Subject: Servo motor for our new linear axes

We build linear axes for packaging machines, and most of them go to one large machine maker. He reopens our price every year. We need a compact three-phase synchronous servo motor with built-in absolute position feedback, 20,000 a year. It is a mid-priced product: it must not fail early, but every piece has to earn its place.

The motor must give 1.1 Nm at standstill, 500 W at 6,000 rpm and 4.5 Nm peak for starts and stops. The belt pulls 300 N sideways at the middle of the shaft end. We want 15,000 hours from the bearings at full speed. The axis also creeps, so cogging must stay under 0.02 Nm. Position must survive a power cut over at least 3,000 turns. No brake is needed.

It bolts to our existing plate: IM B5, flange 72 mm square, spigot 60 j6, four M6 socket-head screws on a 75 mm circle, put in from the motor's side. The shaft end is 14 k6 x 30 with a 5 mm key. As delivered, it may reach 205 mm behind the flange face and stand 125 mm high from the flange's lower edge. The mass limit is 2.7 kg.

Our drive has a 600 V link (510 to 720 V) and gives 7 A peak. Power comes by our M23 size 1 cable. Feedback goes over the drive's own 100 Mbit/s protocol, through a sealed RJ45-type plug that also brings 24 V. Fitters must be able to aim each cable exit by hand through at least 240 degrees, and it must stay where it is put.

The machines are dusty and get splashed: IP64, in air up to 40 °C. Insulation is to IEC 61800-5-1.

# The design

**What the axis asks of the motor**

500 W at 6,000 rpm (628 rad/s) is 0.8 Nm, so the 1.1 Nm at standstill sets the continuous size. The belt's 300 N acts 15 mm ahead of the flange face. With bearing centres 11 and 115 mm behind that face, the rear bearing carries 300 x 26 / 104 = 75 N and the front one 375 N.

**Torque inside a 72 mm square**

The flange fixes the diameter, so length is what I can choose. The stator is 60 mm outside, 35 mm in the bore and 50 mm long. At 1.1 Nm the shear on the bore is 1.1 / (2π x 0.0175² x 0.05) = 11 kPa, which is modest for a motor without a fan. Half the length would need twice the current, and so about two and a half times the copper heat. The length limit doesn't force that.

I choose six poles and nine teeth, with one coil on each tooth. Eight poles would use the copper better, but with nine teeth they pull the rotor to one side. A distributed winding has overlapping ends; these coils stand only 7.4 mm above the stack.

Three coils of 84 turns in series make a phase of 5.4 ohm, estimated at 0.70 Nm/A. With 80 turns the peak torque would be just short, at about 4.46 Nm. The slots have the room: a coil has 4.65 mm x 4.07 mm = 18.9 mm² beside its tooth, and 84 wires, at most 0.44 mm thick with their enamel, take 84 x 0.44² = 16.3 mm² even in square rows.

Standstill torque then takes 1.1 / 0.70 = 1.57 A and makes 3 x 1.57² x 5.4 = 40 W in cold copper. At 6,000 rpm the motor generates 0.70 / √3 x 628 = 254 V between lines, and the lowest link voltage gives 510 / √2 = 360 V.

**Smooth at a crawl**

Nine teeth and six poles cog every 20 degrees. The rotor core is therefore four bonded packs, each turned 5 degrees from the last, so that their pulls cancel. Two straight pins set the angles: a pack uses one or the other pair of its holes, and two packs are turned over. One sheet serves all four.

The 24 NdFeB magnets are 2.5 mm thick. At 6,000 rpm each pulls outward with 0.0032 kg x 0.0155 m x 628² = 20 N. Adhesive and a glass-tape band hold them, with 0.4 mm between band and stator.

**A steel stator in a hot aluminium body**

The stack is shrunk into the housing with 0.06 mm on the diameter. Aluminium grows about 11.5 millionths per kelvin more than steel, so that fit is gone after 0.06 / (60 x 0.0000115) = 87 K, near 107 °C. I estimate 93 to 112 °C for the housing at rated load. A retaining compound for 180 °C therefore bonds the stack. A 3 mm pin clocks it and backs up the bond: peak torque puts 4.5 / 0.03 = 150 N on the pin, or 21 MPa in shear.

**Three frame pieces, and a way to the M6 screws**

A one-piece cast pot would save a joint. But 1 degree of draft over the housing's 84 mm leaves 1.5 mm a side to bore away. I use an extruded 6061 housing between two die-cast A380 shields. The extrusion brings the relieved corners, which clear the M6 heads by 0.3 mm, and the channels for four M4 tie screws. Its bores step from 61 to 59.94 to 59 mm, so both registers and the stator's seat are cut in one pass and run true.

**Shaft and bearings**

The shaft is C45. At the front bearing it bends with 300 N x 26 mm = 7.8 Nm, which is 24 MPa in 15 mm.

In front sits a 6202, held between a shoulder and a circlip. At the rear a 6201 slides under a 90 N wave washer. Side load and preload together count as about 390 N on the 6202, rated 7.65 kN: (7,650 / 390)³ = 7,500 million turns, or 21,000 hours at 6,000 rpm. Both have FKM seals and grease for 160 °C, and an O-ring round each outer ring stops it creeping in its warm seat.

Nothing stands ahead of the front inner ring, so beyond the washer's 90 N only its press fit resists a push on the shaft, estimated at 0.8 kN or more. Couplings and pulleys must be drawn on by the M5 thread in the shaft end, never hammered.

**Keeping 720 V off the frame**

Each slot has a 0.5 mm PPSU liner and a T-shaped wedge. PPS insulators cover the stack's ends. A moulded cap lies over the live connection ring, and its tubes carry each of the winding's leads through the rear shield. Live parts keep 3 mm of air or creepage to earth, or have a solid barrier.

**Position, and two exits that turn**

A bought inductive encoder counts 4,096 turns with no battery. Its interface board could lie under the encoder cover, but I estimate up to 107 °C at the encoder and 99 °C in a separate module on top. The signal exit has to swivel anyway, so the module swivels as a whole. A tolerance ring holds it with 2 Nm, and two dog-point screws keep it from being pulled out. The power exit is a bought M23 elbow with its own swivel.

Three phase leads rise to the elbow with 60 mm of slack, so their contacts can be latched outside its mouth. An earth lead ends on its own screw. The encoder harness and temperature lead loop inside the cover and end in one plug in the module's hollow pivot.

**Making 20,000 a year**

This volume pays for dies. Shields, cover and module parts are die-cast with draft and cored holes, and only seats, grooves, faces and holes are machined. Laminations are stamped from strip with bonding varnish; liners and wedges are cut from extruded profiles; end insulators and caps are moulded. Bearings, encoder, connectors, magnets and fasteners are bought.

**Assembly and service**

1. Seat the front bearing in its shield and fit the circlip.
2. Press in the finished rotor, with a sleeve backing the inner ring from the front.
3. Guide housing and stator over the rotor with a jig, since the magnets pull.
4. Add the rear shield and tie screws, then power socket, encoder, cover and module foot.
5. Plug in the module, already closed and tested, and lock it with its two screws.

For service the module comes off first, then four screws free the cover and expose the encoder. A new encoder must have its zero aligned to the poles.

**Check against the brief**

- Standstill torque, and 500 W at 6,000 rpm: voltage suffices, about 280 V under load of the 360 V available. Please confirm that your drive gives 1.57 A continuously; heating at 40 °C to be tested.
- Peak torque: to be tested. 7 A x 0.70 = 4.9 Nm before saturation. After it, 84 turns give 4.46 x 84 / 80 = 4.68 Nm, less a little because they saturate the steel more than 80 would. Winding them through the 2.2 mm slot mouths is to be tried. The torque also fades with speed, and from a lower speed than with 80 turns: at 6,000 rpm an estimated 19.1 mH a phase takes 252 V at 7 A, and a 510 V link gives 208 V. Up to what speed do your starts and stops need 4.5 Nm?
- Cogging: estimated under 0.01 Nm; to be tested.
- Side load of 300 N: met. Even tripled for the square shoulder, the shaft's 24 MPa makes 72 MPa; C45 bears some 280 MPa in rotating bending.
- Bearing life: 21,000 hours calculated for the 15,000 asked; grease, estimated at 31,000 hours, to be tested.
- Position memory: met, 4,096 turns against 3,000. The encoder's heat limit isn't fixed yet; it must lie above the estimated 107 °C.
- Flange, spigot, screws, shaft end and key: nominal sizes met (72, 60, M6 on 75, 14 x 30 and 5 mm); the j6 and k6 fits are to be gauged on the first parts.
- Length: met, 184 mm of 205 mm as delivered. With the signal exit turned to the rear, its cap reaches about 222 mm.
- Height: met, 111.5 mm of 125 mm.
- Mass: estimated at 2.45 kg; to be weighed.
- Power cable: the M23 socket fits; its contact order is to be checked against your cable.
- Signal link: the socket is drawn for a DRIVE-CLiQ plug, to be tried with yours, but the protocol is missed. The board has no chip that speaks it. We need your drive maker's chip, in a grade for at least 100 °C, and more if the module measures hotter than estimated.
- Aiming the exits: met, 270 degrees each for 240, once the other is turned aside. Holding under cable drag is to be tested.
- IP64: to be tested. The weak place is the shaft, closed only by the front bearing's light-contact seals. If it leaks, the front shield must be deepened for a lip seal.
- Insulation: to be tested at high voltage. That doesn't show creepage: with half the 720 V link to earth, PPS needs about 4 mm at pollution degree 2. The 3 mm must therefore be lengthened, unless the closed inside is shown to be degree 1.
- Hot surface: at 93 to 112 °C the bare housing burns a hand. A yellow hot-surface sign is therefore stuck on top, in front of the rating label, and wherever a hand can reach the motor your axis needs a guard that lets air through. The heating test must be run with such a guard fitted.
- Price: not costed; quotes at 20,000 a year are needed before dies are ordered.

design.py (build123d, millimetres) builds the pieces and their assembly, and ends with product, the parts list, where each made piece names the folder of its shop programs. Part 1 of 3:

FILE: design.py
"""Synchronous servo motor, 72 mm flange: six poles, nine tooth coils, multiturn encoder, swivelling power elbow and sensor module."""

from functools import cache
from math import cos, degrees, radians, sin, tan

from build123d import *


# Pieces on the motor's axis are built with z along it, from the flange face rearward, and y up.
# ---- Frame and flange: IM B5 to IEC 60072, spigot 60 j6, holes for M6 on a 75 circle
FRAME = 72
AXIS_HEIGHT = FRAME / 2
LENGTH = 184
FLANGE_T, FLANGE_CORNER, FLANGE_CORNER_R = 8, 8, 3
BOLT_CIRCLE, BOLT_HOLE = 75, 6.5
SPIGOT_D, SPIGOT_H = 60, 3
DISH_D, DISH_DEPTH, HUB_D = 55, 5, 41
HUB_FACE = 1  # behind the flange face and the shaft's shoulder, so that a coupling runs clear of it
LOBE, LOBE_R, RELIEF_R = 43, 2.5, 5  # the body's corners are relieved for the flange screws
HEAD_ROOM = 0.4
EDGE = 0.3  # broken edges
LEAD = 0.5  # lead-in chamfers
STOCK = 0.5  # on cast faces that are machined
FRONT_DRAFT, REAR_DRAFT, COVER_DRAFT, CORE_DRAFT, COVER_CORE_DRAFT = 1.5, 1, 0.7, 1.9, 1.3

# ---- Housing and its registers
HOUSING_FROM, HOUSING_TO = 13, 97
HOUSING_BORE, CHANNEL_D = 58, 4.5  # as extruded
HOUSING_RELIEF, HOUSING_RELIEF_R = 0.8, 7  # a wider root spreads the stretch of the shrink fit
FRONT_REGISTER, REAR_REGISTER, REGISTER_L, REGISTER_WALL, REGISTER_PLAY = 59, 61, 5, 2.5, 0.04  # they step down with the stator's seat, to be bored in one pass
CORD, GROOVE_W, GROOVE_DEPTH, GROOVE_FROM = 1.5, 2, 1.15, 1.2  # O-rings
TIE_OUT, TIE_SIDE = 30.5, 16
TIES = [(sx * TIE_OUT, sy * TIE_SIDE) for sx, sy in ((1, 1), (-1, 1), (-1, -1), (1, -1))]
TIE_L, TIE_SEAT, TIE_POCKET, TIE_THREAD, TIE_DRILL = 100, 105.5, 7.3, 8, 9.5
SEAL_WASHER_T = 1
DOWEL_AT, DOWEL_D, DOWEL_L, DOWEL_DEPTH = (TIE_SIDE, -TIE_OUT), 4, 12, 5
DOWEL_HOLE, DOWEL_HOLE_DEPTH = 4.2, 8  # in the housing
DOWEL_CORE_END = HOUSING_TO + DOWEL_DEPTH + 4  # the rear shield is cored out down to here
SPARE_CORNERS = [(y, x) for x, y in TIES if (y, x) != DOWEL_AT]

# ---- Bearings: 6202 in front, located; 6201 at the rear, floating and preloaded
FRONT_BORE, FRONT_OD, FRONT_W, FRONT_PRESS = 15, 35, 11, 0.02
CLIP_GROOVE, CLIP_GROOVE_W, CLIP_MARGIN, CLIP_T = 37, 1.6, 3, 1.5  # DIN 472, 35
CLIP_AT = HUB_FACE + CLIP_MARGIN
FRONT_AT = CLIP_AT + CLIP_T
SHIM_OD, SHIM_T = 34.5, 0.3  # picked so that the outer ring has no end play
FRONT_SEAT_END = FRONT_AT + FRONT_W + SHIM_T
HUB_END, HUB_HOLE = 19, 30
CLIP_GAP_ANGLE, CLIP_EYE_ANGLE = 167.5, 28.5
REAR_BORE, REAR_OD, REAR_W, REAR_AT, REAR_PLAY = 12, 32, 10, 110, 0.02
FRONT_BEARING = (FRONT_BORE, 20.5, 28, FRONT_OD, FRONT_W)  # bore, the two rings' shoulders, outside, width
REAR_BEARING = (REAR_BORE, 18.4, 25.6, REAR_OD, REAR_W)
BALL_D, BALLS = 6, 8
WAVE_OD, WAVE_ID, WAVE_H, WAVE_T = 31, 24.2, 2, 0.4
FRONT_CREEP_AT, REAR_CREEP_AT = FRONT_AT + FRONT_W / 2, REAR_AT + REAR_W / 2  # an O-ring keeps each outer ring from creeping round in its hot seat

# ---- Shaft: end 14 k6 x 30 to DIN 748, centre hole M5 to DIN 332
SHAFT_D, SHAFT_L = 14, 30
SEAT_LEAD, SEAT_LEAD_L = 0.1, 0.4  # the shoulder is square, with this lead-in for the bearing
CENTRE_THREAD, CENTRE_DRILL, CENTRE_SINK = 12.5, 16, 6.7
MARK_FROM, MARK_TO, MARK_W, MARK_DEPTH, MARK_ANGLE = 3.7, 5.3, 1, 0.3, 130  # shows the encoder's zero
KEY_W, KEY_L, KEYWAY_DEPTH, KEY_AT = 5, 22, 3, -14  # DIN 6885 A, underneath
KEYWAY_W, KEYWAY_L = KEY_W - 0.03, KEY_L + 0.2  # 5 P9: the key sits tight
COLLAR_D, CORE_SEAT, NECK_D, SHAFT_END = 20, 17, 16.5, 122
CORE_PRESS, BEARING_PRESS = 0.06, 0.01  # the core's seat is knurled
TAPER_D, TAPER_L, TAPER_END_D = 7.5, 7, 6.8  # 1:10 seat of the encoder
TAPER_THREAD, TAPER_DRILL = 16, 18

# ---- Rotor and stator
SHEET, SHEETS, STACK_AT = 0.5, 100, 28
STACK = SHEET * SHEETS
STACK_END = STACK_AT + STACK
POLES, MAGNET_ROWS, MAGNET_T, MAGNET_ARC = 6, 4, 2.5, 52
PACK_SHEETS, PACK = SHEETS // MAGNET_ROWS, STACK / MAGNET_ROWS  # each row of magnets has a bonded pack of its own
MAGNET_L = PACK - 0.3
SKEW = 5  # from row to row: the four steps span the cogging's period of 20 degrees, and cancel it
CORE_D, BAND_T, END_PLATE_T = 28.6, 0.3, 2
MAGNET_D = CORE_D + 2 * MAGNET_T
RIB_W, RIB_H, CORE_HOLE_D, CORE_HOLE_R = 1.8, 0.7, 2.6, 11
CORE_PIN_D, CORE_PIN_L = 2.5, 48  # two pins set the skew: a pack takes one or the other pair of holes, and the rear two are turned over
NEAR_HOLE, FAR_HOLE = SKEW / 2, 360 / POLES + 1.5 * SKEW
CORE_HOLES = [angle + half for angle in (NEAR_HOLE, FAR_HOLE) for half in (0, 180)]
PACK_ANGLES = [-FAR_HOLE, -NEAR_HOLE, NEAR_HOLE, FAR_HOLE]
SLOTS, STATOR_D, STATOR_BORE = 9, 60, 35
STATOR_PRESS = 0.06  # a bonded shrink fit: the housing goes on at 140 C over a retaining compound, which holds the stack when the motor runs hot
STATOR_PIN_D, STATOR_PIN_L, STATOR_PIN_TIP, STATOR_PIN_AT = 3, 6, 28.7, STACK_END - 4  # clocks the stator as it goes in, and takes its torque at any heat
NOTCH_W, NOTCH_ROOT = STATOR_PIN_D + 0.05, STATOR_PIN_TIP - 0.3
SLOT_PITCH = 360 / SLOTS
TEETH = [90 + k * SLOT_PITCH for k in range(SLOTS)]
TOOTH_W, TOOTH_TIP, TOOTH_ROOT, SLOT_MOUTH, SLOT_R = 6, 18.8, 25.2, 2.2, 0.8
# the winding keeps 3 of air or creepage to all earthed metal, or has a solid barrier: basic insulation to IEC 61800-5-1
INSULATOR_D, INSULATOR_T = 57, 2.5
LINER_T, LINER_OVER, LINER_FLAP = 0.5, INSULATOR_T, 2.7  # the liners' ends locate the insulators
WEDGE_T, WEDGE_BLADE, WEDGE_OVER = 0.5, 0.6, INSULATOR_T + 3
COIL_IN, COIL_OUT, COIL_GAP = TOOTH_TIP + LINER_T + WEDGE_T + 0.05, TOOTH_ROOT - LINER_T - 0.2, 0.5
CHEEK_H, OUTER_CHEEK_W, OUTER_CHEEK_T, POST_W, POST_H = 6.5, 10.4, 2.6, 3, 9.5
PIN_D, PIN_L, PIN_OUT, PIN_SIDE, PIN_DEPTH, PIN_PLAY = 0.8, 8.5, 26.5, 3.5, 3, 0.15
RING_OD, RING_ID, BOARD_T, PIN_HOLE = 56.6, 34, 1.6, 1
RING_AT = STACK_END + POST_H
LEAD_PAD_R, LEAD_PAD_ANGLES = 24, (70, 86, 110)
SENSOR_COIL = 7  # the sensor lies on this coil's rear end, and its tail rises over the next slot
SENSOR_D, SENSOR_FLAT, SENSOR_BEND, SENSOR_TAIL, SENSOR_HOLE = 2.8, 0.3, 3, 1.2, 4.2
SENSOR_R, SENSOR_ANGLE = 23.6, TEETH[SENSOR_COIL] + SLOT_PITCH / 2
WINDING_CAP_D, WINDING_CAP_BORE, WINDING_CAP_H, WINDING_CAP_T = 59.6, 36, 13.5, 1.2
GUIDE_L, GUIDE_WALL, LEAD_GUIDE, SENSOR_GUIDE = 9.5, 1, 2, 2.5  # the cap's tubes take each lead through the rear shield's wall

# ---- Rear shield, encoder and cover
WALL_T, SHIELD_END, SHIELD_WALL, REAR_HUB_D = 4, 128, 3, 40
SHIELD_INSET = (SHIELD_END - HOUSING_TO) * tan(radians(REAR_DRAFT))
WINDOW_W, WINDOW_ARC, SENSOR_WINDOW = 5.2, 46, 5.6
ENCODER_D, ENCODER_L, ENCODER_FLANGE, ENCODER_FLANGE_T, ENCODER_PILOT = 34, 28, 37, 2, 26
CLAMP_GAP = 0.12  # the clamp ring seats on the encoder before it meets its bosses
ENCODER_AT = SHIELD_END - ENCODER_FLANGE_T + CLAMP_GAP
ENCODER_SCREW_AT, ENCODER_PLUG_AT = SHAFT_END + 21, (10.5, 0)
CLAMP_OD, CLAMP_ID, CLAMP_T, CLAMP_EAR = 40.4, 34.2, 1.5, 8.4
CLAMP_SCREWS = [(24, 0), (-24, 0)]
EARTH_AT, LUG_T, LOCK_WASHER_T = (14.5, 29), 0.8, 0.4
SHIELD_CORES, SHIELD_CORE_D, SHIELD_CORE_L = [(TIE_SIDE, TIE_OUT), (22, 0), (-22, 0), (17.7, 17.7), (-17.7, 17.7), (-17.7, -17.7), (17.7, -17.7)], 4.8, 19
GASKET_T, GASKET_FITTED, GASKET_W, SPACER_D = 1, 0.8, 3.2, 6  # the cover's screws clamp on spacers in the gasket
COVER_AT = SHIELD_END + GASKET_FITTED
COVER_WALL, COVER_EAR_T, COVER_SCREW_R, FLUTE_R = 3, 5, 27, 3.4
COVER_SCREWS = [(COVER_SCREW_R * cos(radians(a)), COVER_SCREW_R * sin(radians(a))) for a in (45, 135, 225, 315)]
M3_THREAD, M3_DRILL = 7.5, 9
LABEL_W, LABEL_L, LABEL_T = 30, 56, 0.1
SIGN_R, SIGN_CORNER = 14.4, 1.5  # the hot-surface sign, 25 along each side

# ---- Connector seats on top: across (to the right) and behind the flange face
PAD_HEIGHT, PORT_D, PORT_DEPTH = 37.5, 17, 9
PAD_THREAD, PAD_DRILL = 5.5, 6.3
POWER_X, POWER_Y, POWER_ANGLE = 8, 110, -5.5
MODULE_X, MODULE_Y, MODULE_ANGLE = -11.5, 166, -23
SWIVEL = 270

# ---- Power socket: M23 x 1, size 1, six contacts
BASE_W, BASE_T, BASE_H, BASE_PITCH = 24, 3.3, 11.4, 19.8
BASE_BORE, BASE_SPIGOT_L, SLEEVE_BORE, SLEEVE_D, SLEEVE_L = 13.6, 3, 9, 14, 5
COLUMN_D, BARREL_D, BARREL_Z, BARREL_L, ELBOW_H = 22.5, 24, 24.2, 22, 37
LID_LINES, LID_NOSE_W, LID_NOSE_H = (14.5, 32.5), 3, 1.7
MOUTH_D, MOUTH_BORE, MOUTH_END = 23, 19, 35
INSERT_FROM, INSERT_TO, CONTACT_R, CONTACT_FROM = 14, 24, 5, 10
PINOUT = {"U": 0, "V": 5, "PE": 4, "W": 1}  # as the size 1 motor cable, clockwise on the mating face: 1 U, 2 V, PE, 4 and 5 free for a brake, 6 W

# ---- Sensor module: z from the top of its foot, the socket toward -y
MODULE_W, MODULE_FRONT, MODULE_H, MODULE_R = 27, 46.5, 34, 1
MODULE_L = MODULE_FRONT + MODULE_W / 2
MODULE_MID = MODULE_W / 2 - MODULE_L / 2
FOOT_T, FOOT_PITCH, FOOT_SPIGOT_L, HEAD_POCKET = 4, 21.4, 8.7, 2.2
FLOOR_H, FLOOR_STEP_H, FLOOR_STEP, FLOOR_T, FLOOR_RIM, FLOOR_LIFT = 6, 3.6, 0.7, 3, 3.2, 0.3
CASE_WALL, CASE_SCREW_IN, CASE_THREAD, CASE_DRILL = 2.5, 2.6, 5, 6
CASE_SCREWS = [(sx * (MODULE_W / 2 - CASE_SCREW_IN), MODULE_MID + sy * (MODULE_L / 2 - CASE_SCREW_IN)) for sx, sy in ((1, 1), (-1, 1), (-1, -1), (1, -1))]
LEDGE_L, LEDGE_H = 3, 4.8  # floor and case stand forward under the socket
SOCKET_Z, COLLAR_W, COLLAR_R, COLLAR_L, COLLAR_WALL = 21.6, 20.6, 6, 3, 1.1  # the hood of a sealed DRIVE-CLiQ plug seats on this collar
CATCH_W, CATCH_H, CATCH_L = 3, 0.9, 1.5  # and locks behind a lug at each side
CAP_W, CAP_R, CAP_L, CAP_WALL, CAP_GAP, CAP_PRESS = 23.4, 8, 8.5, 1.2, 0.6, 0.25
CAP_LEAD, CAP_LEAD_ANGLE, CAP_WELL = 1, 15, 6.5
CAP_BLOCK_W, CAP_BLOCK_H, CAP_BLOCK_L = 5.5, 1.2, 5  # over the lugs
PIVOT_D, PIVOT_L, PIVOT_BORE, PIVOT_PLAY, THRUST_D = 14, FOOT_T + FOOT_SPIGOT_L, 8, 0.06, 16.4
PIVOT_SEAL_D, PIVOT_STEP_Z, PIVOT_RAMP_ANGLE = 12.8, -8, 20  # the O-ring passes the set screws' holes free, and is squeezed by a ramp below them
PIVOT_RAMP = (PIVOT_D - PIVOT_SEAL_D) / 2 / tan(radians(PIVOT_RAMP_ANGLE))
DOG_D, DOG_L, DOG_SCREW_L, DOG_TIP = 1.5, 1.25, 6, 6.1  # two set screws to DIN 915 keep the pivot in its foot
FRICTION_Z, FRICTION_W, FRICTION_ROOT, PIVOT_SEAL_Z = -5.9, 3, 12.5, -10.9  # a tolerance ring holds the swivel with 2 Nm
PIVOT_GROOVES = [(-FOOT_T / 2, DOG_D + 0.2, 11.9), (FRICTION_Z, FRICTION_W + 0.2, FRICTION_ROOT), (PIVOT_SEAL_Z, GROOVE_W, PIVOT_SEAL_D - 2 * GROOVE_DEPTH)]  # middle, width, root
PLUG_D, PLUG_Z, PLUG_NOSE_D, PLUG_NOSE_L, PLUG_GRIP_D, PLUG_GRIP_T = 7.8, -1, 5.6, 6, 9, 1.8  # the motor's harness plugs into the hollow pivot
STOP_R, STOP_W, STOP_H, STOP_ARC, STOP_PLAY, DECK_H = 10.1, 3, 2.7, 30, 0.2, 4.2  # the swivel's stop bears 8 Nm
SEAM_SEAL_IN, SEAM_SEAL_W, SEAM_SEAL_T, SEAM_GROOVE_W, SEAM_GROOVE_DEPTH = 1.6, 1.1, 1.9, 1.6, 1.5
JACK_W, JACK_L, JACK_H, JACK_FRONT = 15.8, 17.8, 13.6, -MODULE_FRONT - 1  # RJ45 to IEC 60603-7: a plug's latch ends outside the collar
JACK_PEGS = [(way * 5.715, JACK_FRONT + 7.62) for way in (-1, 1)]
JACK_SHELL, SHELL_HOLE = [(way * 7.9, JACK_FRONT + 10.7) for way in (-1, 1)], 1.5  # the screen's two legs
JACK_PLAY, CASE_SLIDE, CASE_LIFT = 0.3, 6.5, 0.5  # the case slides back over the jack, clear of the seal
BOARD_Z = SOCKET_Z + CASE_LIFT / 2 - JACK_H / 2 - BOARD_T
BOARD_INSET, BOARD_SCREWS = 3.3, [(6.5, -26.5), (-6.5, -5.5)]

TAP_DRILL = {2: 1.6, 2.5: 2.05, 3: 2.5, 4: 3.3, 5: 4.2}
PITCH = {2: 0.4, 2.5: 0.45, 3: 0.5, 4: 0.7, 5: 0.8}
UP = (Align.CENTER, Align.CENTER, Align.MIN)
DOWN = (Align.CENTER, Align.CENTER, Align.MAX)


# ================= Shared sketches and features
def polar(r, angle):
    return r * cos(radians(angle)), r * sin(radians(angle))


def turned_by(point, angle):
    x, y = point
    return x * cos(radians(angle)) - y * sin(radians(angle)), x * sin(radians(angle)) + y * cos(radians(angle))


def square(pitch, x=0, y=0):
    return [(x + sx * pitch / 2, y + sy * pitch / 2) for sx, sy in ((1, 1), (-1, 1), (-1, -1), (1, -1))]


def level(z):
    return Plane.XY.offset(z)


def rectangle(wide, long, radius=0, x=0, y=0):
    return [(x + sx * wide / 2, y + sy * long / 2, radius) for sx, sy in ((1, 1), (-1, 1), (-1, -1), (1, -1))]


def spun(corners, angle):
    return [(*turned_by(c[:2], angle), *c[2:]) for c in corners]


def bends(corners):
    """Each corner, anticlockwise: its point, the way in, the angle it turns by and its radius."""
    area = sum(a[0] * b[1] - a[1] * b[0] for a, b in zip(corners, [*corners[1:], corners[0]]))
    corners = corners if area > 0 else corners[::-1]
    points = [Vector(*c[:2]) for c in corners]
    for k, at in enumerate(points):
        way = (at - points[k - 1]).normalized()
        yield at, way, way.get_signed_angle(points[(k + 1) % len(points)] - at, Vector(0, 0, 1)), (*corners[k], 0)[2]


def outline(corners, plane=Plane.XY, inset=0):
    """A sketch through corners (x, y), or (x, y, radius) where they are rounded; its sides are moved in by inset."""
    runs = []
    for at, way, turn, radius in bends(corners):
        at += way.rotate(Axis.Z, 90 + turn / 2) * inset / cos(radians(turn / 2))
        reach = radius and radius * tan(radians(abs(turn) / 2)) - inset * tan(radians(turn / 2))
        runs.append((at - way * reach, at + way.rotate(Axis.Z, turn) * reach, way))
    with BuildSketch(plane) as sketch:
        with BuildLine():
            for k, (start, end, way) in enumerate(runs):
                if (start - runs[k - 1][1]).length > 1e-5:
                    Line(runs[k - 1][1], start)
                if (end - start).length > 1e-5:
                    TangentArc(start, end, tangent=way)
        make_face()
    return sketch.sketch


def drafted(corners, z0, z1, draft, plane=Plane.XY):
    """An outline at z0, drawn to z1 with its sides leaning in by the draft."""
    with BuildPart() as body:
        loft([outline(corners, plane.offset(z0)), outline(corners, plane.offset(z1), abs(z1 - z0) * tan(radians(draft)))], ruled=True)
    return body.part


def arc_slot(radius, start, end, width, z0, z1, draft):
    """A drafted slot along an arc, with round ends."""
    far = width / 2 - abs(z1 - z0) * tan(radians(draft))
    with BuildPart() as slot:
        for z, half in ((z0, width / 2), (z1, far)):
            with BuildSketch(level(z)):
                SlotArc(Edge.make_circle(radius, start_angle=start, end_angle=end), 2 * half)
        loft(ruled=True)
    return slot.part


def profile(corners):
    """The half section (r, z) of a round piece."""
    return outline(corners, Plane.XZ)


def round_body(corners):
    with BuildPart() as body:
        revolve(profile(corners), Axis.Z)
    return body.part


def tube(outside, inside, z0, z1):
    return round_body([(inside / 2, z0), (outside / 2, z0), (outside / 2, z1), (inside / 2, z1)])


def drilled(d, depth):
    """A blind hole down from z = 0, with its drill point."""
    return round_body([(0, 0), (d / 2, 0), (d / 2, -depth), (0, -depth - 0.3 * d)])


def tapped(size, thread, depth):
    """A blind tapped hole down from z = 0."""
    core = TAP_DRILL[size] / 2
    return round_body([(0, 0), (size / 2, 0), (size / 2, -thread), (core, -thread), (core, -depth), (0, -depth - 0.6 * core)])


def core_pin(d, z0, z1, draft=2):
    """A die's pin, d across at its root z0."""
    return round_body([(0, z0), (d / 2, z0), (d / 2 - abs(z1 - z0) * tan(radians(draft)), z1), (0, z1)])


def body_corners(inset=0, deeper=0, relief=RELIEF_R):
    """The body's section: a square with relieved corners."""
    out, side, edge = FRAME / 2 - inset, LOBE / 2 - inset - deeper, max(LOBE_R - inset, 1.9)
    quarter = [((out, side), edge), ((side, side), relief + inset), ((side, out), edge)]
    return [(*turned_by(at, angle), radius) for angle in (0, 90, 180, 270) for at, radius in quarter]


def register_cut(diameter, face, way):
    """What is turned off round a shield's register: its face, O-ring groove and lead-in."""
    r = (diameter - REGISTER_PLAY) / 2
    root = diameter / 2 - GROOVE_DEPTH
    steps = [(FRAME, 0), (r, 0), (r, GROOVE_FROM), (root, GROOVE_FROM), (root, GROOVE_FROM + GROOVE_W), (r, GROOVE_FROM + GROOVE_W),
             (r, REGISTER_L - LEAD), (r - 2 * LEAD, REGISTER_L + LEAD), (FRAME, REGISTER_L + LEAD)]
    return profile([(radius, face + way * z) for radius, z in steps])


def connector_seat(pitch, depth):
    """Cable port, O-ring recess and four tapped holes, down from z = 0."""
    with BuildPart() as seat:
        Cylinder(PORT_D / 2, depth, align=DOWN)
        Cylinder(PORT_D / 2 + GROOVE_W, GROOVE_DEPTH, align=DOWN)
        with Locations(*square(pitch)):
            add(tapped(2.5, PAD_THREAD, PAD_DRILL))
    return seat.part


def pad_plane(across, behind):
    return Plane((-across, PAD_HEIGHT, behind), x_dir=(-1, 0, 0), z_dir=(0, 1, 0))


# ================= Shields, housing and cover
@cache
def front_shield_casting():
    dish, hub, bolt, face = DISH_D / 2, HUB_D / 2, BOLT_HOLE / 2, HOUSING_FROM + STOCK
    tip, floor, register = HOUSING_FROM + REGISTER_L, DISH_DEPTH + 4, FRONT_REGISTER / 2
    half, cut = FRAME / 2, FRAME / 2 - FLANGE_CORNER
    flange = [(*turned_by(at, angle), FLANGE_CORNER_R) for angle in (0, 90, 180, 270) for at in ((half, cut), (cut, half))]
    pocket = [(half - 1.8, -12.2, 1.2), (half - 1.8, 12.2, 1.2), (28.4, 12.2, 1.2), (32.2, 0, 30.7), (28.4, -12.2, 1.2)]
    with BuildPart() as casting:
        add(drafted(flange, -STOCK, FLANGE_T, FRONT_DRAFT))
        add(drafted(body_corners(HEAD_ROOM), FLANGE_T, face, FRONT_DRAFT))
        # spigot and register, with their stock
        revolve(profile([(0, -STOCK), (SPIGOT_D / 2 + 0.6, -STOCK), (SPIGOT_D / 2 + 0.4, -SPIGOT_H - STOCK), (0, -SPIGOT_H - STOCK)]), Axis.Z)
        revolve(profile([(0, face), (register + 0.6, face), (register + 0.4, tip), (0, tip)]), Axis.Z)
        Cylinder(hub + 1, HUB_END, align=UP)
        # dish round the hub, cored bearing bore, and the room behind the wall
        revolve(profile([(0, -SPIGOT_H - STOCK), (dish + 0.05, -SPIGOT_H - STOCK), (dish - 0.7, DISH_DEPTH, 3.5), (hub + 0.3, DISH_DEPTH, 2), (hub, HUB_FACE - STOCK),
                         (FRONT_OD / 2 - 0.3, HUB_FACE - STOCK), (FRONT_OD / 2 - 0.85, FRONT_SEAT_END - STOCK), (HUB_HOLE / 2 - 0.4, FRONT_SEAT_END - STOCK),
                         (HUB_HOLE / 2 - 0.6, HUB_END), (hub, HUB_END, 1), (hub + 0.6, floor, 1.5), (register - REGISTER_WALL - 0.5, floor, 1.5),
                         (register - REGISTER_WALL, tip), (register - REGISTER_WALL, HUB_END + 1), (0, HUB_END + 1)]), Axis.Z, mode=Mode.SUBTRACT)
        # cored flange holes, with their chamfers
        with PolarLocations(BOLT_CIRCLE / 2, 4, 45):
            add(round_body([(0, -STOCK), (bolt + 0.2 + STOCK, -STOCK), (bolt - 0.3, STOCK), (bolt - 0.7, FLANGE_T), (0, FLANGE_T)]), mode=Mode.SUBTRACT)
        # cored leads for the tie screws and the dowel; the other corners and the sides are cored out
        with Locations(*TIES):
            add(core_pin(TAP_DRILL[4] - 0.3, face, face - TIE_THREAD, 3), mode=Mode.SUBTRACT)
        with Locations(DOWEL_AT):
            add(core_pin(DOWEL_D - 0.6, face, face - DOWEL_DEPTH - 1, 3), mode=Mode.SUBTRACT)
        with Locations(*SPARE_CORNERS):
            add(core_pin(5, face, 3.5, 3), mode=Mode.SUBTRACT)
        with PolarLocations(0, 4):
            add(drafted(pocket, face, 4.5, 2), mode=Mode.SUBTRACT)
    return casting.part


def make_front_shield():
    bore, spigot, seat = (FRONT_OD - FRONT_PRESS) / 2, SPIGOT_D / 2, FRONT_SEAT_END
    with BuildPart() as shield:
        add(front_shield_casting())
        # flange face and spigot
        revolve(profile([(FRAME, 0), (spigot, 0), (spigot, EDGE - SPIGOT_H), (spigot - EDGE, -SPIGOT_H), (0, -SPIGOT_H), (0, -5), (FRAME, -5)]), Axis.Z, mode=Mode.SUBTRACT)
        # hub face, bearing seat, and the grooves of circlip and O-ring
        revolve(profile([(0, -1), (HUB_D / 2 + 1, -1), (HUB_D / 2 + 1, HUB_FACE), (bore + EDGE, HUB_FACE), (bore, HUB_FACE + EDGE), (bore, seat), (HUB_HOLE / 2, seat),
                         (HUB_HOLE / 2, HUB_END + 1), (0, HUB_END + 1)]), Axis.Z, mode=Mode.SUBTRACT)
        add(tube(CLIP_GROOVE, 0, CLIP_AT, CLIP_AT + CLIP_GROOVE_W), mode=Mode.SUBTRACT)
        add(tube(FRONT_OD + 2 * GROOVE_DEPTH, 0, FRONT_CREEP_AT - GROOVE_W / 2, FRONT_CREEP_AT + GROOVE_W / 2), mode=Mode.SUBTRACT)
        revolve(register_cut(FRONT_REGISTER, HOUSING_FROM, 1), Axis.Z, mode=Mode.SUBTRACT)
        with PolarLocations(BOLT_CIRCLE / 2, 4, 45):
            Cylinder(BOLT_HOLE / 2, FLANGE_T, align=UP, mode=Mode.SUBTRACT)
        with Locations(*[(*at, HOUSING_FROM) for at in TIES]):
            add(tapped(4, TIE_THREAD, TIE_DRILL), mode=Mode.SUBTRACT)
        with Locations((*DOWEL_AT, HOUSING_FROM)):
            add(drilled(DOWEL_D, DOWEL_DEPTH + 1), mode=Mode.SUBTRACT)
    return shield.part


def housing_corners():
    return body_corners(deeper=HOUSING_RELIEF, relief=HOUSING_RELIEF_R)


def housing_bore():
    """(r, z) from the rear: an O-ring lead-in and register at each end, and between them the stator's seat, which ends at a shoulder."""
    front, seat, rear, step = FRONT_REGISTER / 2, (STATOR_D - STATOR_PRESS) / 2, REAR_REGISTER / 2, HOUSING_TO - REGISTER_L - LEAD
    return [(rear + 0.4, HOUSING_TO), (rear, HOUSING_TO - 0.8), (rear, step), (seat, step - 1), (seat, STACK_AT), (front, STACK_AT), (front, HOUSING_FROM + 0.8), (front + 0.4, HOUSING_FROM)]


def make_housing():
    length = HOUSING_TO - HOUSING_FROM
    with BuildPart() as housing:
        extrude(outline(housing_corners(), level(HOUSING_FROM)), length)
        with BuildSketch(level(HOUSING_FROM)):
            with Locations(*TIES):
                Circle(CHANNEL_D / 2)
        extrude(amount=length, mode=Mode.SUBTRACT)
        revolve(profile([(0, HOUSING_TO), *housing_bore(), (0, HOUSING_FROM)]), Axis.Z, mode=Mode.SUBTRACT)
        with Locations(Location((*DOWEL_AT, HOUSING_FROM), (180, 0, 0)), Location((*DOWEL_AT, HOUSING_TO))):
            add(drilled(DOWEL_HOLE, DOWEL_HOLE_DEPTH), mode=Mode.SUBTRACT)
        # the stator's pin, under the label
        with Locations(Location((0, 0, STATOR_PIN_AT), (-90, 0, 0))):
            Cylinder(STATOR_PIN_D / 2, FRAME, align=UP, mode=Mode.SUBTRACT)
    return housing.part


def bead(x, roof):
    """Corners of a bead under a connector's screws."""
    return [(x + 4, roof, 2.6), (x + 1.5, roof - 2.8, 1), (x - 1.5, roof - 2.8, 1), (x - 4, roof, 2.6)]


def shield_pockets():
    """The four pockets between the rear shield's hub, diagonal webs, bosses and skin."""
    hub, skin, side = REAR_HUB_D / 2, FRAME / 2 - SHIELD_INSET - SHIELD_WALL, LOBE / 2 - SHIELD_INSET - SHIELD_WALL
    web, boss, boss_side, clamp = (*turned_by((hub, -1.3), 45), 1.3), TIE_OUT - 5.5, TIE_SIDE - 5.5, CLAMP_SCREWS[0][0] + 3.5

    def mirrored(corners):
        return [(x, -y, r) for x, y, r in corners[::-1]]

    def round_hub(middle, half):
        return *polar(hub / cos(radians(half)), middle), hub

    beside_boss = [(skin, boss_side, 1.5), (boss, boss_side, 3), (boss, side, 1.5), web]
    upright = [*beside_boss, round_hub(0, 35), *mirrored([(skin, side - 4, 1.5), (boss, side, 2), web])]
    flank = [*beside_boss, round_hub(25, 10), (hub - 0.25, 3.5, 1.3), (clamp, 3.5, 3.5)]
    flank += mirrored(flank)
    return [flank, spun(flank, 180), spun(mirrored(upright), 90) + bead(BASE_PITCH / 2 - POWER_X, skin), spun(upright, -90)]


@cache
def rear_shield_casting():
    face, tip, end = HOUSING_TO - STOCK, HOUSING_TO - REGISTER_L, SHIELD_END + STOCK
    shoulder, register = REAR_AT + REAR_W + WAVE_H - STOCK, REAR_REGISTER / 2
    with BuildPart() as casting:
        add(drafted(body_corners(), face, end, REAR_DRAFT))
        # pad of the power socket
        add(drafted(rectangle(BASE_W + 2, 8, 0.7, -POWER_X, PAD_HEIGHT + 0.8 - 4), face, POWER_Y + BASE_W / 2 + 1, REAR_DRAFT))
        revolve(profile([(register - REGISTER_WALL - 0.4, face), (register + 0.6, face), (register + 0.4, tip), (register - REGISTER_WALL, tip)]), Axis.Z)
        for pocket in shield_pockets():
            add(drafted(pocket, end, face + WALL_T, CORE_DRAFT), mode=Mode.SUBTRACT)
        # cored bearing bore, and the encoder's pilot and recess
        add(core_pin(REAR_OD - 0.5, face, shoulder, 1.3), mode=Mode.SUBTRACT)
        add(core_pin(ENCODER_PILOT - 0.6, shoulder, end, 3), mode=Mode.SUBTRACT)
        add(core_pin(ENCODER_FLANGE - 0.2, end, ENCODER_AT + STOCK, 7), mode=Mode.SUBTRACT)
        # windows for the winding's leads and, beyond a web, for the sensor's
        add(arc_slot(LEAD_PAD_R, 90 - WINDOW_ARC / 2, 90 + WINDOW_ARC / 2, WINDOW_W, face, face + WALL_T, 5), mode=Mode.SUBTRACT)
        with Locations(polar(SENSOR_R, SENSOR_ANGLE)):
            add(core_pin(SENSOR_WINDOW, face, face + WALL_T, 5), mode=Mode.SUBTRACT)
        with Locations(*TIES):
            add(core_pin(TIE_POCKET - 0.5, end, TIE_SEAT + STOCK), mode=Mode.SUBTRACT)
            add(core_pin(CHANNEL_D - 0.5, face, TIE_SEAT + STOCK), mode=Mode.SUBTRACT)
        # corners, webs and bosses are cored out
        with Locations(*COVER_SCREWS, *CLAMP_SCREWS, EARTH_AT):
            add(core_pin(TAP_DRILL[3], end, end - M3_THREAD, 3.5), mode=Mode.SUBTRACT)
        with Locations(*SHIELD_CORES):
            add(core_pin(SHIELD_CORE_D, face, face + SHIELD_CORE_L, 2.3), mode=Mode.SUBTRACT)
        with Locations(DOWEL_AT):
            add(core_pin(5.4, end, DOWEL_CORE_END), mode=Mode.SUBTRACT)
    return casting.part


def make_rear_shield():
    bore, face, shoulder = (REAR_OD + REAR_PLAY) / 2, HOUSING_TO - STOCK, REAR_AT + REAR_W + WAVE_H
    with BuildPart() as shield:
        add(rear_shield_casting())
        revolve(register_cut(REAR_REGISTER, HOUSING_TO, -1), Axis.Z, mode=Mode.SUBTRACT)
        # bearing seat, encoder pilot and recess, rear face
        revolve(profile([(0, face), (bore + LEAD, face), (bore, face + LEAD), (bore, shoulder), (ENCODER_PILOT / 2, shoulder), (ENCODER_PILOT / 2, ENCODER_AT - EDGE),
                         (ENCODER_PILOT / 2 + EDGE, ENCODER_AT), (ENCODER_FLANGE / 2 + 0.2, ENCODER_AT), (ENCODER_FLANGE / 2 + 0.2, SHIELD_END),
                         (FRAME, SHIELD_END), (FRAME, SHIELD_END + 1), (0, SHIELD_END + 1)]), Axis.Z, mode=Mode.SUBTRACT)
        add(tube(REAR_OD + 2 * GROOVE_DEPTH, 0, REAR_CREEP_AT - GROOVE_W / 2, REAR_CREEP_AT + GROOVE_W / 2), mode=Mode.SUBTRACT)
        with Locations(*TIES):
            add(tube(CHANNEL_D, 0, face, TIE_SEAT), mode=Mode.SUBTRACT)
            add(tube(TIE_POCKET, 0, TIE_SEAT, SHIELD_END), mode=Mode.SUBTRACT)
        with Locations(*[(*at, SHIELD_END) for at in (*COVER_SCREWS, *CLAMP_SCREWS, EARTH_AT)]):
            add(tapped(3, M3_THREAD, M3_DRILL), mode=Mode.SUBTRACT)
        with Locations(DOWEL_AT):
            add(tube(DOWEL_D, 0, face, SHIELD_END), mode=Mode.SUBTRACT)
        with Locations(pad_plane(POWER_X, POWER_Y)):
            Box(FRAME, FRAME, 2, align=UP, mode=Mode.SUBTRACT)
            add(connector_seat(BASE_PITCH, PORT_DEPTH), mode=Mode.SUBTRACT)
    return shield.part


def cover_corners(inset, radius):
    """The body's section with a flute for a screw in the bottom of each relief."""
    out, side, flute = FRAME / 2 - SHIELD_INSET - inset, LOBE / 2 - SHIELD_INSET - inset, FLUTE_R + inset
    mouth = side + flute / cos(radians(45))
    bottom = [turned_by((COVER_SCREW_R - flute, way * flute), 45) for way in (-1, 1)]
    quarter = [((out, side), radius), ((mouth, side), radius), *[(at, flute) for at in bottom], ((side, mouth), radius), ((side, out), radius)]
    return [(*turned_by(at, angle), r) for angle in (0, 90, 180, 270) for at, r in quarter]


@cache
def encoder_cover_casting():
    face, ear = COVER_AT - STOCK, COVER_AT + COVER_EAR_T
    left, right, top = -MODULE_X + MODULE_W / 2 + 1, -MODULE_X - MODULE_W / 2 - 1, PAD_HEIGHT + 0.9
    with BuildPart() as casting:
        add(drafted(body_corners(SHIELD_INSET), face, LENGTH, COVER_DRAFT))
        fillet(casting.edges().group_by(Axis.Z)[-1], 1)
        # pad of the sensor module, with a gusset over the relief
        add(drafted([(right, 31), (19, 22.5), (left, 29.5, 2), (left, top, 0.8), (right, top, 0.8)], face, MODULE_Y + MODULE_W / 2 + 1, COVER_DRAFT))
        with PolarLocations(COVER_SCREW_R + 3, 4, 45):
            add(drafted(rectangle(6 + 2 * FLUTE_R, 2 * FLUTE_R, FLUTE_R), ear, LENGTH + 1, -COVER_DRAFT), mode=Mode.SUBTRACT)
        add(cover_room(), mode=Mode.SUBTRACT)
    return casting.part


def cover_room():
    face = COVER_AT - STOCK
    corners = cover_corners(COVER_WALL, 2.6)
    corners[6:6] = bead(-MODULE_X - FOOT_PITCH / 2, FRAME / 2 - SHIELD_INSET - COVER_WALL)
    with BuildPart() as room:
        add(drafted(corners, face, LENGTH - COVER_WALL, COVER_CORE_DRAFT))
        fillet(room.edges().group_by(Axis.Z)[-1], 1)
    return room.part


def make_encoder_cover():
    with BuildPart() as cover:
        add(encoder_cover_casting())
        split(bisect_by=level(COVER_AT))
        with Locations(*COVER_SCREWS):
            add(tube(3.4, 0, COVER_AT, COVER_AT + COVER_EAR_T), mode=Mode.SUBTRACT)
        with Locations(pad_plane(MODULE_X, MODULE_Y)):
            Box(FRAME, 2 * FRAME, 2, align=UP, mode=Mode.SUBTRACT)
            add(connector_seat(FOOT_PITCH, PORT_DEPTH), mode=Mode.SUBTRACT)
    return cover.part


def make_cover_gasket():
    with BuildPart() as gasket:
        extrude(outline(body_corners(SHIELD_INSET)), GASKET_T)
        extrude(outline(cover_corners(GASKET_W, 2.4)), GASKET_T, mode=Mode.SUBTRACT)
        with Locations(*COVER_SCREWS):
            Hole(SPACER_D / 2)
    return gasket.part


def make_rating_label():
    with BuildPart() as label:
        with BuildSketch():
            RectangleRounded(LABEL_W, LABEL_L, 2)
        extrude(amount=LABEL_T)
    return label.part


def make_hot_surface_sign():
    with BuildPart() as sign:
        extrude(outline([(*polar(SIGN_R, angle), SIGN_CORNER) for angle in (90, 210, 330)]), LABEL_T)
    return sign.part


# ================= Rotor
def shaft_steps():
    """The shaft's outside (r, z), from the drive end."""
    end, front, core, rear = SHAFT_D / 2, (FRONT_BORE + BEARING_PRESS) / 2, (CORE_SEAT + CORE_PRESS) / 2, (REAR_BORE + BEARING_PRESS) / 2
    shoulder, seat_from, seat_to = FRONT_AT + FRONT_W, STACK_AT - END_PLATE_T, STACK_END + END_PLATE_T + 1
    return [(end - LEAD, -SHAFT_L), (end, LEAD - SHAFT_L), (end, 0), (front - SEAT_LEAD, 0), (front, SEAT_LEAD_L), (front, shoulder), (COLLAR_D / 2, shoulder),
            (COLLAR_D / 2, seat_from), (core, seat_from), (core, seat_to), (NECK_D / 2, seat_to + 1), (NECK_D / 2, REAR_AT), (rear, REAR_AT), (rear, SHAFT_END - LEAD), (rear - LEAD, SHAFT_END)]


def make_shaft():
    with BuildPart() as shaft:
        revolve(profile([(0, -SHAFT_L), *shaft_steps(), (0, SHAFT_END)]), Axis.Z)
        with Locations(Location((0, 0, -SHAFT_L), (180, 0, 0))):
            add(tapped(5, CENTRE_THREAD, CENTRE_DRILL), mode=Mode.SUBTRACT)
            Cone(0, CENTRE_SINK / 2, CENTRE_SINK / 2 / tan(radians(30)), align=DOWN, mode=Mode.SUBTRACT)
        with Locations((0, 0, SHAFT_END)):
            Cone(TAPER_END_D / 2, TAPER_D / 2, TAPER_L, align=DOWN, mode=Mode.SUBTRACT)
            add(tapped(3, TAPER_THREAD, TAPER_DRILL), mode=Mode.SUBTRACT)
        with BuildSketch(Plane.XZ.offset(SHAFT_D / 2 - KEYWAY_DEPTH)):
            with Locations((0, KEY_AT)):
                SlotOverall(KEYWAY_L, KEYWAY_W, rotation=90)
        extrude(amount=KEY_W, mode=Mode.SUBTRACT)
        with BuildSketch(level(-SHAFT_L)):
            with PolarLocations((MARK_FROM + MARK_TO) / 2, 1, MARK_ANGLE):
                SlotCenterToCenter(MARK_TO - MARK_FROM, MARK_W)
        extrude(amount=MARK_DEPTH, mode=Mode.SUBTRACT)
    return shaft.part


def make_key():
    with BuildPart() as key:
        with BuildSketch():
            SlotOverall(KEY_L, KEY_W, rotation=90)
        extrude(amount=-KEY_W)
        chamfer(key.edges().filter_by(Plane.XY), 0.25)
    return key.part


def rotor_corners():
    """A circle with a locating rib between each two magnets; each seat is one arc."""
    r, half = CORE_D / 2, 180 / POLES - 3.6
    pole = [(polar(r, -half),), ((r / cos(radians(half)), 0), r), (polar(r, half),),
            *[(turned_by((r + RIB_H, way * RIB_W / 2), 180 / POLES), 0.3) for way in (-1, 1)]]
    return [(*turned_by(at, k * 360 / POLES), *radius) for k in range(POLES) for at, *radius in pole]


def make_rotor_lamination():
    with BuildPart() as sheet:
        extrude(outline(rotor_corners()), SHEET)
        Hole(CORE_SEAT / 2)
        with Locations(*[polar(CORE_HOLE_R, angle) for angle in CORE_HOLES]):
            Hole(CORE_HOLE_D / 2)
    return sheet.part


def make_rotor_end_plate():
    with BuildPart() as plate:
        Cylinder(MAGNET_D / 2, END_PLATE_T, align=UP)
        Hole(CORE_SEAT / 2)
    return plate.part


def make_magnet():
    with BuildPart() as magnet:
        side = outline([(CORE_D / 2 + 0.02, 0), (MAGNET_D / 2, 0), (MAGNET_D / 2, MAGNET_L), (CORE_D / 2 + 0.02, MAGNET_L)], Plane.XZ.rotated((0, 0, -MAGNET_ARC / 2)))
        revolve(side, Axis.Z, MAGNET_ARC)
    return magnet.part


def make_rotor_band():
    with BuildPart() as band:
        Cylinder(MAGNET_D / 2 + BAND_T, STACK + 2 * END_PLATE_T, align=UP)
        Hole(MAGNET_D / 2 + 0.015)
    return band.part


# ================= Stator
def on_tooth(out, side):
    """A point of the slot that lies along x, measured along and off the tooth above it."""
    return turned_by((out, -side), SLOT_PITCH / 2)


def slot_corners():
    half = radians(SLOT_PITCH / 2)
    lip = (TOOTH_TIP - SLOT_MOUTH / 2 * sin(half)) / cos(half)
    upper = [(*on_tooth(TOOTH_ROOT, TOOTH_W / 2), SLOT_R), (*on_tooth(TOOTH_TIP, TOOTH_W / 2), SLOT_R), (lip, SLOT_MOUTH / 2, 0.3), (STATOR_BORE / 2 - 1, SLOT_MOUTH / 2, 0.3)]
    return [(TOOTH_ROOT / cos(half), 0, SLOT_R), *upper, *[(x, -y, r) for x, y, r in upper[::-1]]]


def notch_corners():
    """Behind the top tooth, where the yoke carries least."""
    return rectangle(NOTCH_W, 2.2, 0.3, y=NOTCH_ROOT + 1.1)


def make_stator_lamination():
    with BuildPart() as sheet:
        with BuildSketch():
            Circle(STATOR_D / 2)
            add(outline(notch_corners()), mode=Mode.SUBTRACT)
            Circle(STATOR_BORE / 2, mode=Mode.SUBTRACT)
            with PolarLocations(0, SLOTS, TEETH[0] + SLOT_PITCH / 2):
                add(outline(slot_corners()), mode=Mode.SUBTRACT)
        extrude(amount=SHEET)
    return sheet.part


def liner_corners(inset):
    """A face of the slot liner, from the edge of one flap to the other."""
    side, r = TOOTH_W / 2 + inset, SLOT_R - inset
    upper = [(*on_tooth(TOOTH_ROOT - inset, side), r), (*on_tooth(TOOTH_TIP + inset, side), r), on_tooth(TOOTH_TIP + inset, TOOTH_W / 2 + LINER_FLAP)]
    return [*[(x, -y, *rest) for x, y, *rest in upper[::-1]], ((TOOTH_ROOT - inset) / cos(radians(SLOT_PITCH / 2)), 0, r), *upper]


def make_slot_liner():
    with BuildPart() as liner:
        extrude(outline(liner_corners(0) + liner_corners(LINER_T)[::-1]), STACK + 2 * LINER_OVER)
    return liner.part


def wedge_corners():
    """Two wings lie on the liner's flaps and shut the slot's mouth; the blade parts its two phases."""
    half, under, tip = radians(SLOT_PITCH / 2), TOOTH_TIP + LINER_T, TOOTH_W / 2 + SLOT_R
    root, end = (under + WEDGE_T - WEDGE_BLADE / 2 * sin(half)) / cos(half), (TOOTH_ROOT - LINER_T) / cos(half) - 0.2
    upper = [(end, WEDGE_BLADE / 2, 0.2), (root, WEDGE_BLADE / 2, 0.1), (*on_tooth(under + WEDGE_T, tip), 0.2), (*on_tooth(under, tip), 0.2)]
    return [*upper, (under / cos(half), 0, 0.5), *[(x, -y, r) for x, y, r in upper[::-1]]]


def make_slot_wedge():
    with BuildPart() as wedge:
        extrude(outline(wedge_corners()), STACK + 2 * WEDGE_OVER)
    return wedge.part


def make_winding_insulator():
    bore = STATOR_BORE / 2 + 0.15
    with BuildPart() as insulator:
        with BuildSketch():
            Circle(INSULATOR_D / 2)
            Circle(bore, mode=Mode.SUBTRACT)
            with PolarLocations(0, SLOTS, TEETH[0] + SLOT_PITCH / 2):
                add(outline(slot_corners()), mode=Mode.SUBTRACT)
        extrude(amount=INSULATOR_T)
        # the cheeks between which each coil is wound
        with BuildSketch(level(INSULATOR_T)):
            with PolarLocations(bore + 0.8, SLOTS, TEETH[0]):
                Rectangle(1.4, TOOTH_W - 0.2)
        extrude(amount=CHEEK_H - INSULATOR_T, taper=1)
        with BuildSketch(level(INSULATOR_T)):
            with PolarLocations(PIN_OUT, SLOTS, TEETH[0]):
                RectangleRounded(OUTER_CHEEK_T - 0.1, OUTER_CHEEK_W, 0.6)
        extrude(amount=CHEEK_H - INSULATOR_T, taper=1)
        # posts hold the connection ring clear of the coils
        with BuildSketch(level(CHEEK_H)):
            with PolarLocations(PIN_OUT, SLOTS, TEETH[0]):
                RectangleRounded(OUTER_CHEEK_T - 0.6, POST_W, 0.6)
        extrude(amount=POST_H - CHEEK_H, taper=1)
        with Locations(*[(*at, CHEEK_H) for at in pin_places()]):
            Cylinder((PIN_D + PIN_PLAY) / 2, PIN_DEPTH, align=DOWN, mode=Mode.SUBTRACT)
    return insulator.part


def pin_places():
    """Start and end of each coil in turn."""
    return [turned_by((PIN_OUT, way * PIN_SIDE), tooth) for tooth in TEETH for way in (-1, 1)]


def coil_build(out):
    """How thick a coil is wound at that place along its tooth."""
    return out * tan(radians(SLOT_PITCH / 2)) - COIL_GAP - TOOTH_W / 2 - LINER_T


def make_coil():
    """84 turns of 0.375 wire round the tooth that lies along x, with both ends wrapped on their pins; one solid"""
    inside, long = TOOTH_W + 2 * LINER_T, STACK + 2 * INSULATOR_T
    wrap = STACK / 2 + CHEEK_H
    with BuildPart() as coil:
        for out in (COIL_IN, COIL_OUT):
            build = coil_build(out)
            with BuildSketch(Plane.YZ.offset(out)):
                RectangleRounded(inside + 2 * build, long + 2 * build, build)
        loft(ruled=True)
        Box(STATOR_D, inside, long, mode=Mode.SUBTRACT)
        with Locations((PIN_OUT, -PIN_SIDE, wrap), (PIN_OUT, PIN_SIDE, wrap)):
            Cylinder(PIN_D / 2 + 0.4, 1.2, align=UP)
            with Locations((-1.6, 0, 0.3)):
                Cylinder(0.2, 2.2, rotation=(0, 90, 0))
            Cylinder(PIN_D / 2 + 0.02, 1.2, align=UP, mode=Mode.SUBTRACT)
    return coil.part


def make_connection_ring():
    with BuildPart() as ring:
        Cylinder(RING_OD / 2, BOARD_T, align=UP)
        Hole(RING_ID / 2)
        with Locations(polar(SENSOR_R, SENSOR_ANGLE)):
            Hole(SENSOR_HOLE / 2)
        with Locations(*pin_places()):
            Hole(PIN_HOLE / 2)
    return ring.part


def sensor_tail():
    """Where the sensor's tail ends: along and off its coil's tooth, and above the stack's end."""
    out, side = polar(SENSOR_R, SLOT_PITCH / 2)
    axis = INSULATOR_T + coil_build(out) + (SENSOR_D / 2 - SENSOR_FLAT) / cos(radians(SLOT_PITCH / 2))
    return out, side, axis + SENSOR_BEND + SENSOR_TAIL

def make_temperature_sensor():
    """In its sleeves, pressed flat across the end turns of the coil that lies along x; z from the stack's end."""
    out, side, top = sensor_tail()
    start, axis = -TOOTH_W / 2 - LINER_T, top - SENSOR_TAIL - SENSOR_BEND
    crown = Plane((out, 0, INSULATOR_T + coil_build(out)), z_dir=Vector(0, 0, 1).rotate(Axis.Y, -SLOT_PITCH / 2))
    with BuildPart() as sensor:
        with BuildLine(Plane.YZ.offset(out)) as way:
            FilletPolyline((start, axis), (side, axis), (side, top), radius=SENSOR_BEND)
        with BuildSketch(Plane((out, start, axis), z_dir=(0, 1, 0))):
            Circle(SENSOR_D / 2)
        sweep(path=way.wire())
        split(bisect_by=crown)
    return sensor.part


def lead_guides():
    """Place and bore of each tube of the winding cap."""
    return [*[(polar(LEAD_PAD_R, angle), LEAD_GUIDE) for angle in LEAD_PAD_ANGLES], (polar(SENSOR_R, SENSOR_ANGLE), SENSOR_GUIDE)]


def winding_cap_room():
    mouth, under = INSULATOR_D / 2 + 0.12, WINDING_CAP_H - WINDING_CAP_T
    with BuildPart() as room:
        revolve(profile([(0, 0), (mouth, 0), (mouth - 0.12, under, 0.4), (WINDING_CAP_BORE / 2, under), (WINDING_CAP_BORE / 2 - 0.1, WINDING_CAP_H), (0, WINDING_CAP_H)]), Axis.Z)
        for at, bore in lead_guides():
            with Locations(at):
                add(core_pin(bore + 0.1, under, WINDING_CAP_H + GUIDE_L, 0.6))
    return room.part


def make_winding_cap():
    """Lies between the live ring and pins and the housing; z from the stack's end."""
    with BuildPart() as cap:
        revolve(profile([(0, 0), (WINDING_CAP_D / 2, 0), (WINDING_CAP_D / 2 - 0.18, WINDING_CAP_H, 1.2), (0, WINDING_CAP_H)]), Axis.Z)
        for at, bore in lead_guides():
            with Locations(at):
                add(core_pin(bore + 2 * GUIDE_WALL, WINDING_CAP_H, WINDING_CAP_H + GUIDE_L, 0.6))
        add(winding_cap_room(), mode=Mode.SUBTRACT)
    return cap.part


# ================= Bearings and what holds them
def make_bearing_inner(bore, inner, outer, outside, width):
    with BuildPart() as ring:
        revolve(profile([(bore / 2, 0, 0.6), (inner / 2, 0), (inner / 2, width), (bore / 2, width, 0.6)]), Axis.Z)
        with Locations((0, 0, width / 2)):
            Torus((inner + outer) / 4, BALL_D / 2 + 0.02, mode=Mode.SUBTRACT)
    return ring.part


def make_bearing_outer(bore, inner, outer, outside, width):
    with BuildPart() as ring:
        revolve(profile([(outer / 2, 0), (outside / 2, 0, 0.6), (outside / 2, width, 0.6), (outer / 2, width)]), Axis.Z)
        with Locations((0, 0, width / 2)):
            Torus((inner + outer) / 4, BALL_D / 2 + 0.02, mode=Mode.SUBTRACT)
    return ring.part


def make_bearing_balls(bore, inner, outer, outside, width):
    """The balls in their cage."""
    with BuildPart() as balls:
        add(tube((inner + outer) / 2 + 2, (inner + outer) / 2 - 2, width / 2 - 0.5, width / 2 + 0.5))
        with Locations((0, 0, width / 2)):
            with PolarLocations((inner + outer) / 4, BALLS):
                Sphere(BALL_D / 2)
    return balls.part


def make_bearing_seal(bore, inner, outer, outside, width):
    lip = inner / 2 + 0.03
    with BuildPart() as seal:
        revolve(profile([(lip, 0.7), (lip + 0.8, 0.7), (lip + 1.2, 0.3), (outer / 2, 0.3), (outer / 2, 1.4), (lip, 1.4)]), Axis.Z)
    return seal.part


def make_circlip():
    with BuildPart() as clip:
        with BuildSketch():
            Circle(CLIP_GROOVE / 2)
            with Locations((0.7, 0)):
                Circle(CLIP_GROOVE / 2 - 2.8, mode=Mode.SUBTRACT)
            Polygon((0, 0), polar(25, -20), polar(25, 20), align=None, mode=Mode.SUBTRACT)
            for way in (-1, 1):
                with PolarLocations(15.8, 1, way * (CLIP_EYE_ANGLE + 2)):
                    RectangleRounded(3.8, 8.6, 1.4)
                with Locations(polar(16, way * CLIP_EYE_ANGLE)):
                    Circle(0.85, mode=Mode.SUBTRACT)
        extrude(amount=CLIP_T)
    return clip.part


def make_wave_washer():
    """Three waves, 3.8 high when free."""
    inner, outer, rise, steps = WAVE_ID / 2, WAVE_OD / 2, WAVE_H - WAVE_T, 36
    with BuildPart() as washer:
        for half in (0, 1):
            sections = []
            for k in range(half * steps // 2, (half + 1) * steps // 2 + 1):
                angle = k * 360 / steps
                z = rise * (1 - cos(radians(3 * angle))) / 2
                sections.append(outline([(inner, z), (outer, z), (outer, z + WAVE_T), (inner, z + WAVE_T)], Plane.XZ.rotated((0, 0, angle))))
            loft(sections)
        # its gap lets it spread
        Box(WAVE_OD, 1.5, 3 * WAVE_H, align=(Align.MIN, Align.CENTER, Align.CENTER), mode=Mode.SUBTRACT)
    return washer.part


# ================= Encoder
def make_encoder_body():
    with BuildPart() as body:
        revolve(profile([(5.5, -2), (ENCODER_PILOT / 2 - 0.3, -2), (ENCODER_PILOT / 2 - 0.02, -1.7), (ENCODER_PILOT / 2 - 0.02, 0), (ENCODER_FLANGE / 2, 0, 0.4),
                         (ENCODER_FLANGE / 2, ENCODER_FLANGE_T), (ENCODER_D / 2, ENCODER_FLANGE_T), (ENCODER_D / 2, ENCODER_L, 1), (5.5, ENCODER_L),
                         (5.5, 7), (15, 7), (15, 4), (5.5, 4)]), Axis.Z)
        with Locations((*ENCODER_PLUG_AT, ENCODER_L)):
            Box(2, 7, 3, align=DOWN, mode=Mode.SUBTRACT)
            with Locations((1, 0, 0)):
                Box(0.8, 1, 3, align=DOWN, mode=Mode.SUBTRACT)
    return body.part


def make_encoder_rotor():
    """Taper, hub and inductive target; z from the shaft's end."""
    target, head = ENCODER_AT + 4.7 - SHAFT_END, ENCODER_SCREW_AT - SHAFT_END
    with BuildPart() as rotor:
        revolve(profile([(1.7, 1 - TAPER_L), (TAPER_END_D / 2 + 0.05, 1 - TAPER_L), (TAPER_D / 2 + 0.05, 1), (5, 1), (5, target), (14, target), (14, target + 1.6),
                         (5, target + 1.6), (5, head + 4), (3, head + 4), (3, head), (1.7, head)]), Axis.Z)
    return rotor.part


def clamp_corners():
    """A ring with two ears."""
    r, ear, tip = CLAMP_OD / 2, CLAMP_EAR / 2, CLAMP_SCREWS[0][0] + CLAMP_EAR / 2
    neck = (r - ear * sin(radians(18))) / cos(radians(18))
    half = [((neck, -ear), 1.5), ((tip, -ear), ear - 0.2), ((tip, ear), ear - 0.2), ((neck, ear), 1.5),
            *[(polar(r / cos(radians(36)), angle), r - 0.1) for angle in (54, 126)]]
    return [(*turned_by(at, angle), radius) for angle in (0, 180) for at, radius in half]


def make_encoder_clamp():
    with BuildPart() as clamp:
        extrude(outline(clamp_corners()), CLAMP_T)
        Hole(CLAMP_ID / 2)
        with Locations(*CLAMP_SCREWS):
            Hole(3.4 / 2)
    return clamp.part


# ================= Power socket: z from its pad, the mouth toward +y
def make_power_base():
    with BuildPart() as base:
        with BuildSketch(Plane.XZ):
            with BuildLine():
                dome = RadiusArc((14.4, BASE_T), (COLUMN_D / 2, BASE_H - 1.8), -14)
                Polyline(dome @ 1, (COLUMN_D / 2, BASE_H), (0, BASE_H), (0, 0), (BASE_W, 0), (BASE_W, BASE_T), dome @ 0)
            make_face()
        revolve(axis=Axis.Z)
        with BuildSketch():
            RectangleRounded(BASE_W, BASE_W, 1.5)
        extrude(amount=BASE_H, mode=Mode.INTERSECT)
        with Locations(*[(*at, BASE_T) for at in square(BASE_PITCH)]):
            Cylinder(2.4, BASE_H, align=UP, mode=Mode.SUBTRACT)
            Hole(1.4)
        revolve(profile([(0, 0), (PORT_D / 2 - 0.05, 0), (PORT_D / 2 - 0.05, LEAD - BASE_SPIGOT_L), (PORT_D / 2 - 0.05 - LEAD, -BASE_SPIGOT_L),
                         (0, -BASE_SPIGOT_L)]), Axis.Z)
        revolve(profile([(0, -BASE_SPIGOT_L), (BASE_BORE / 2, -BASE_SPIGOT_L), (BASE_BORE / 2, 3), (9.5, 3), (9.5, 5), (8.5, 5), (8.5, BASE_H), (0, BASE_H)]),
                Axis.Z, mode=Mode.SUBTRACT)
    return base.part
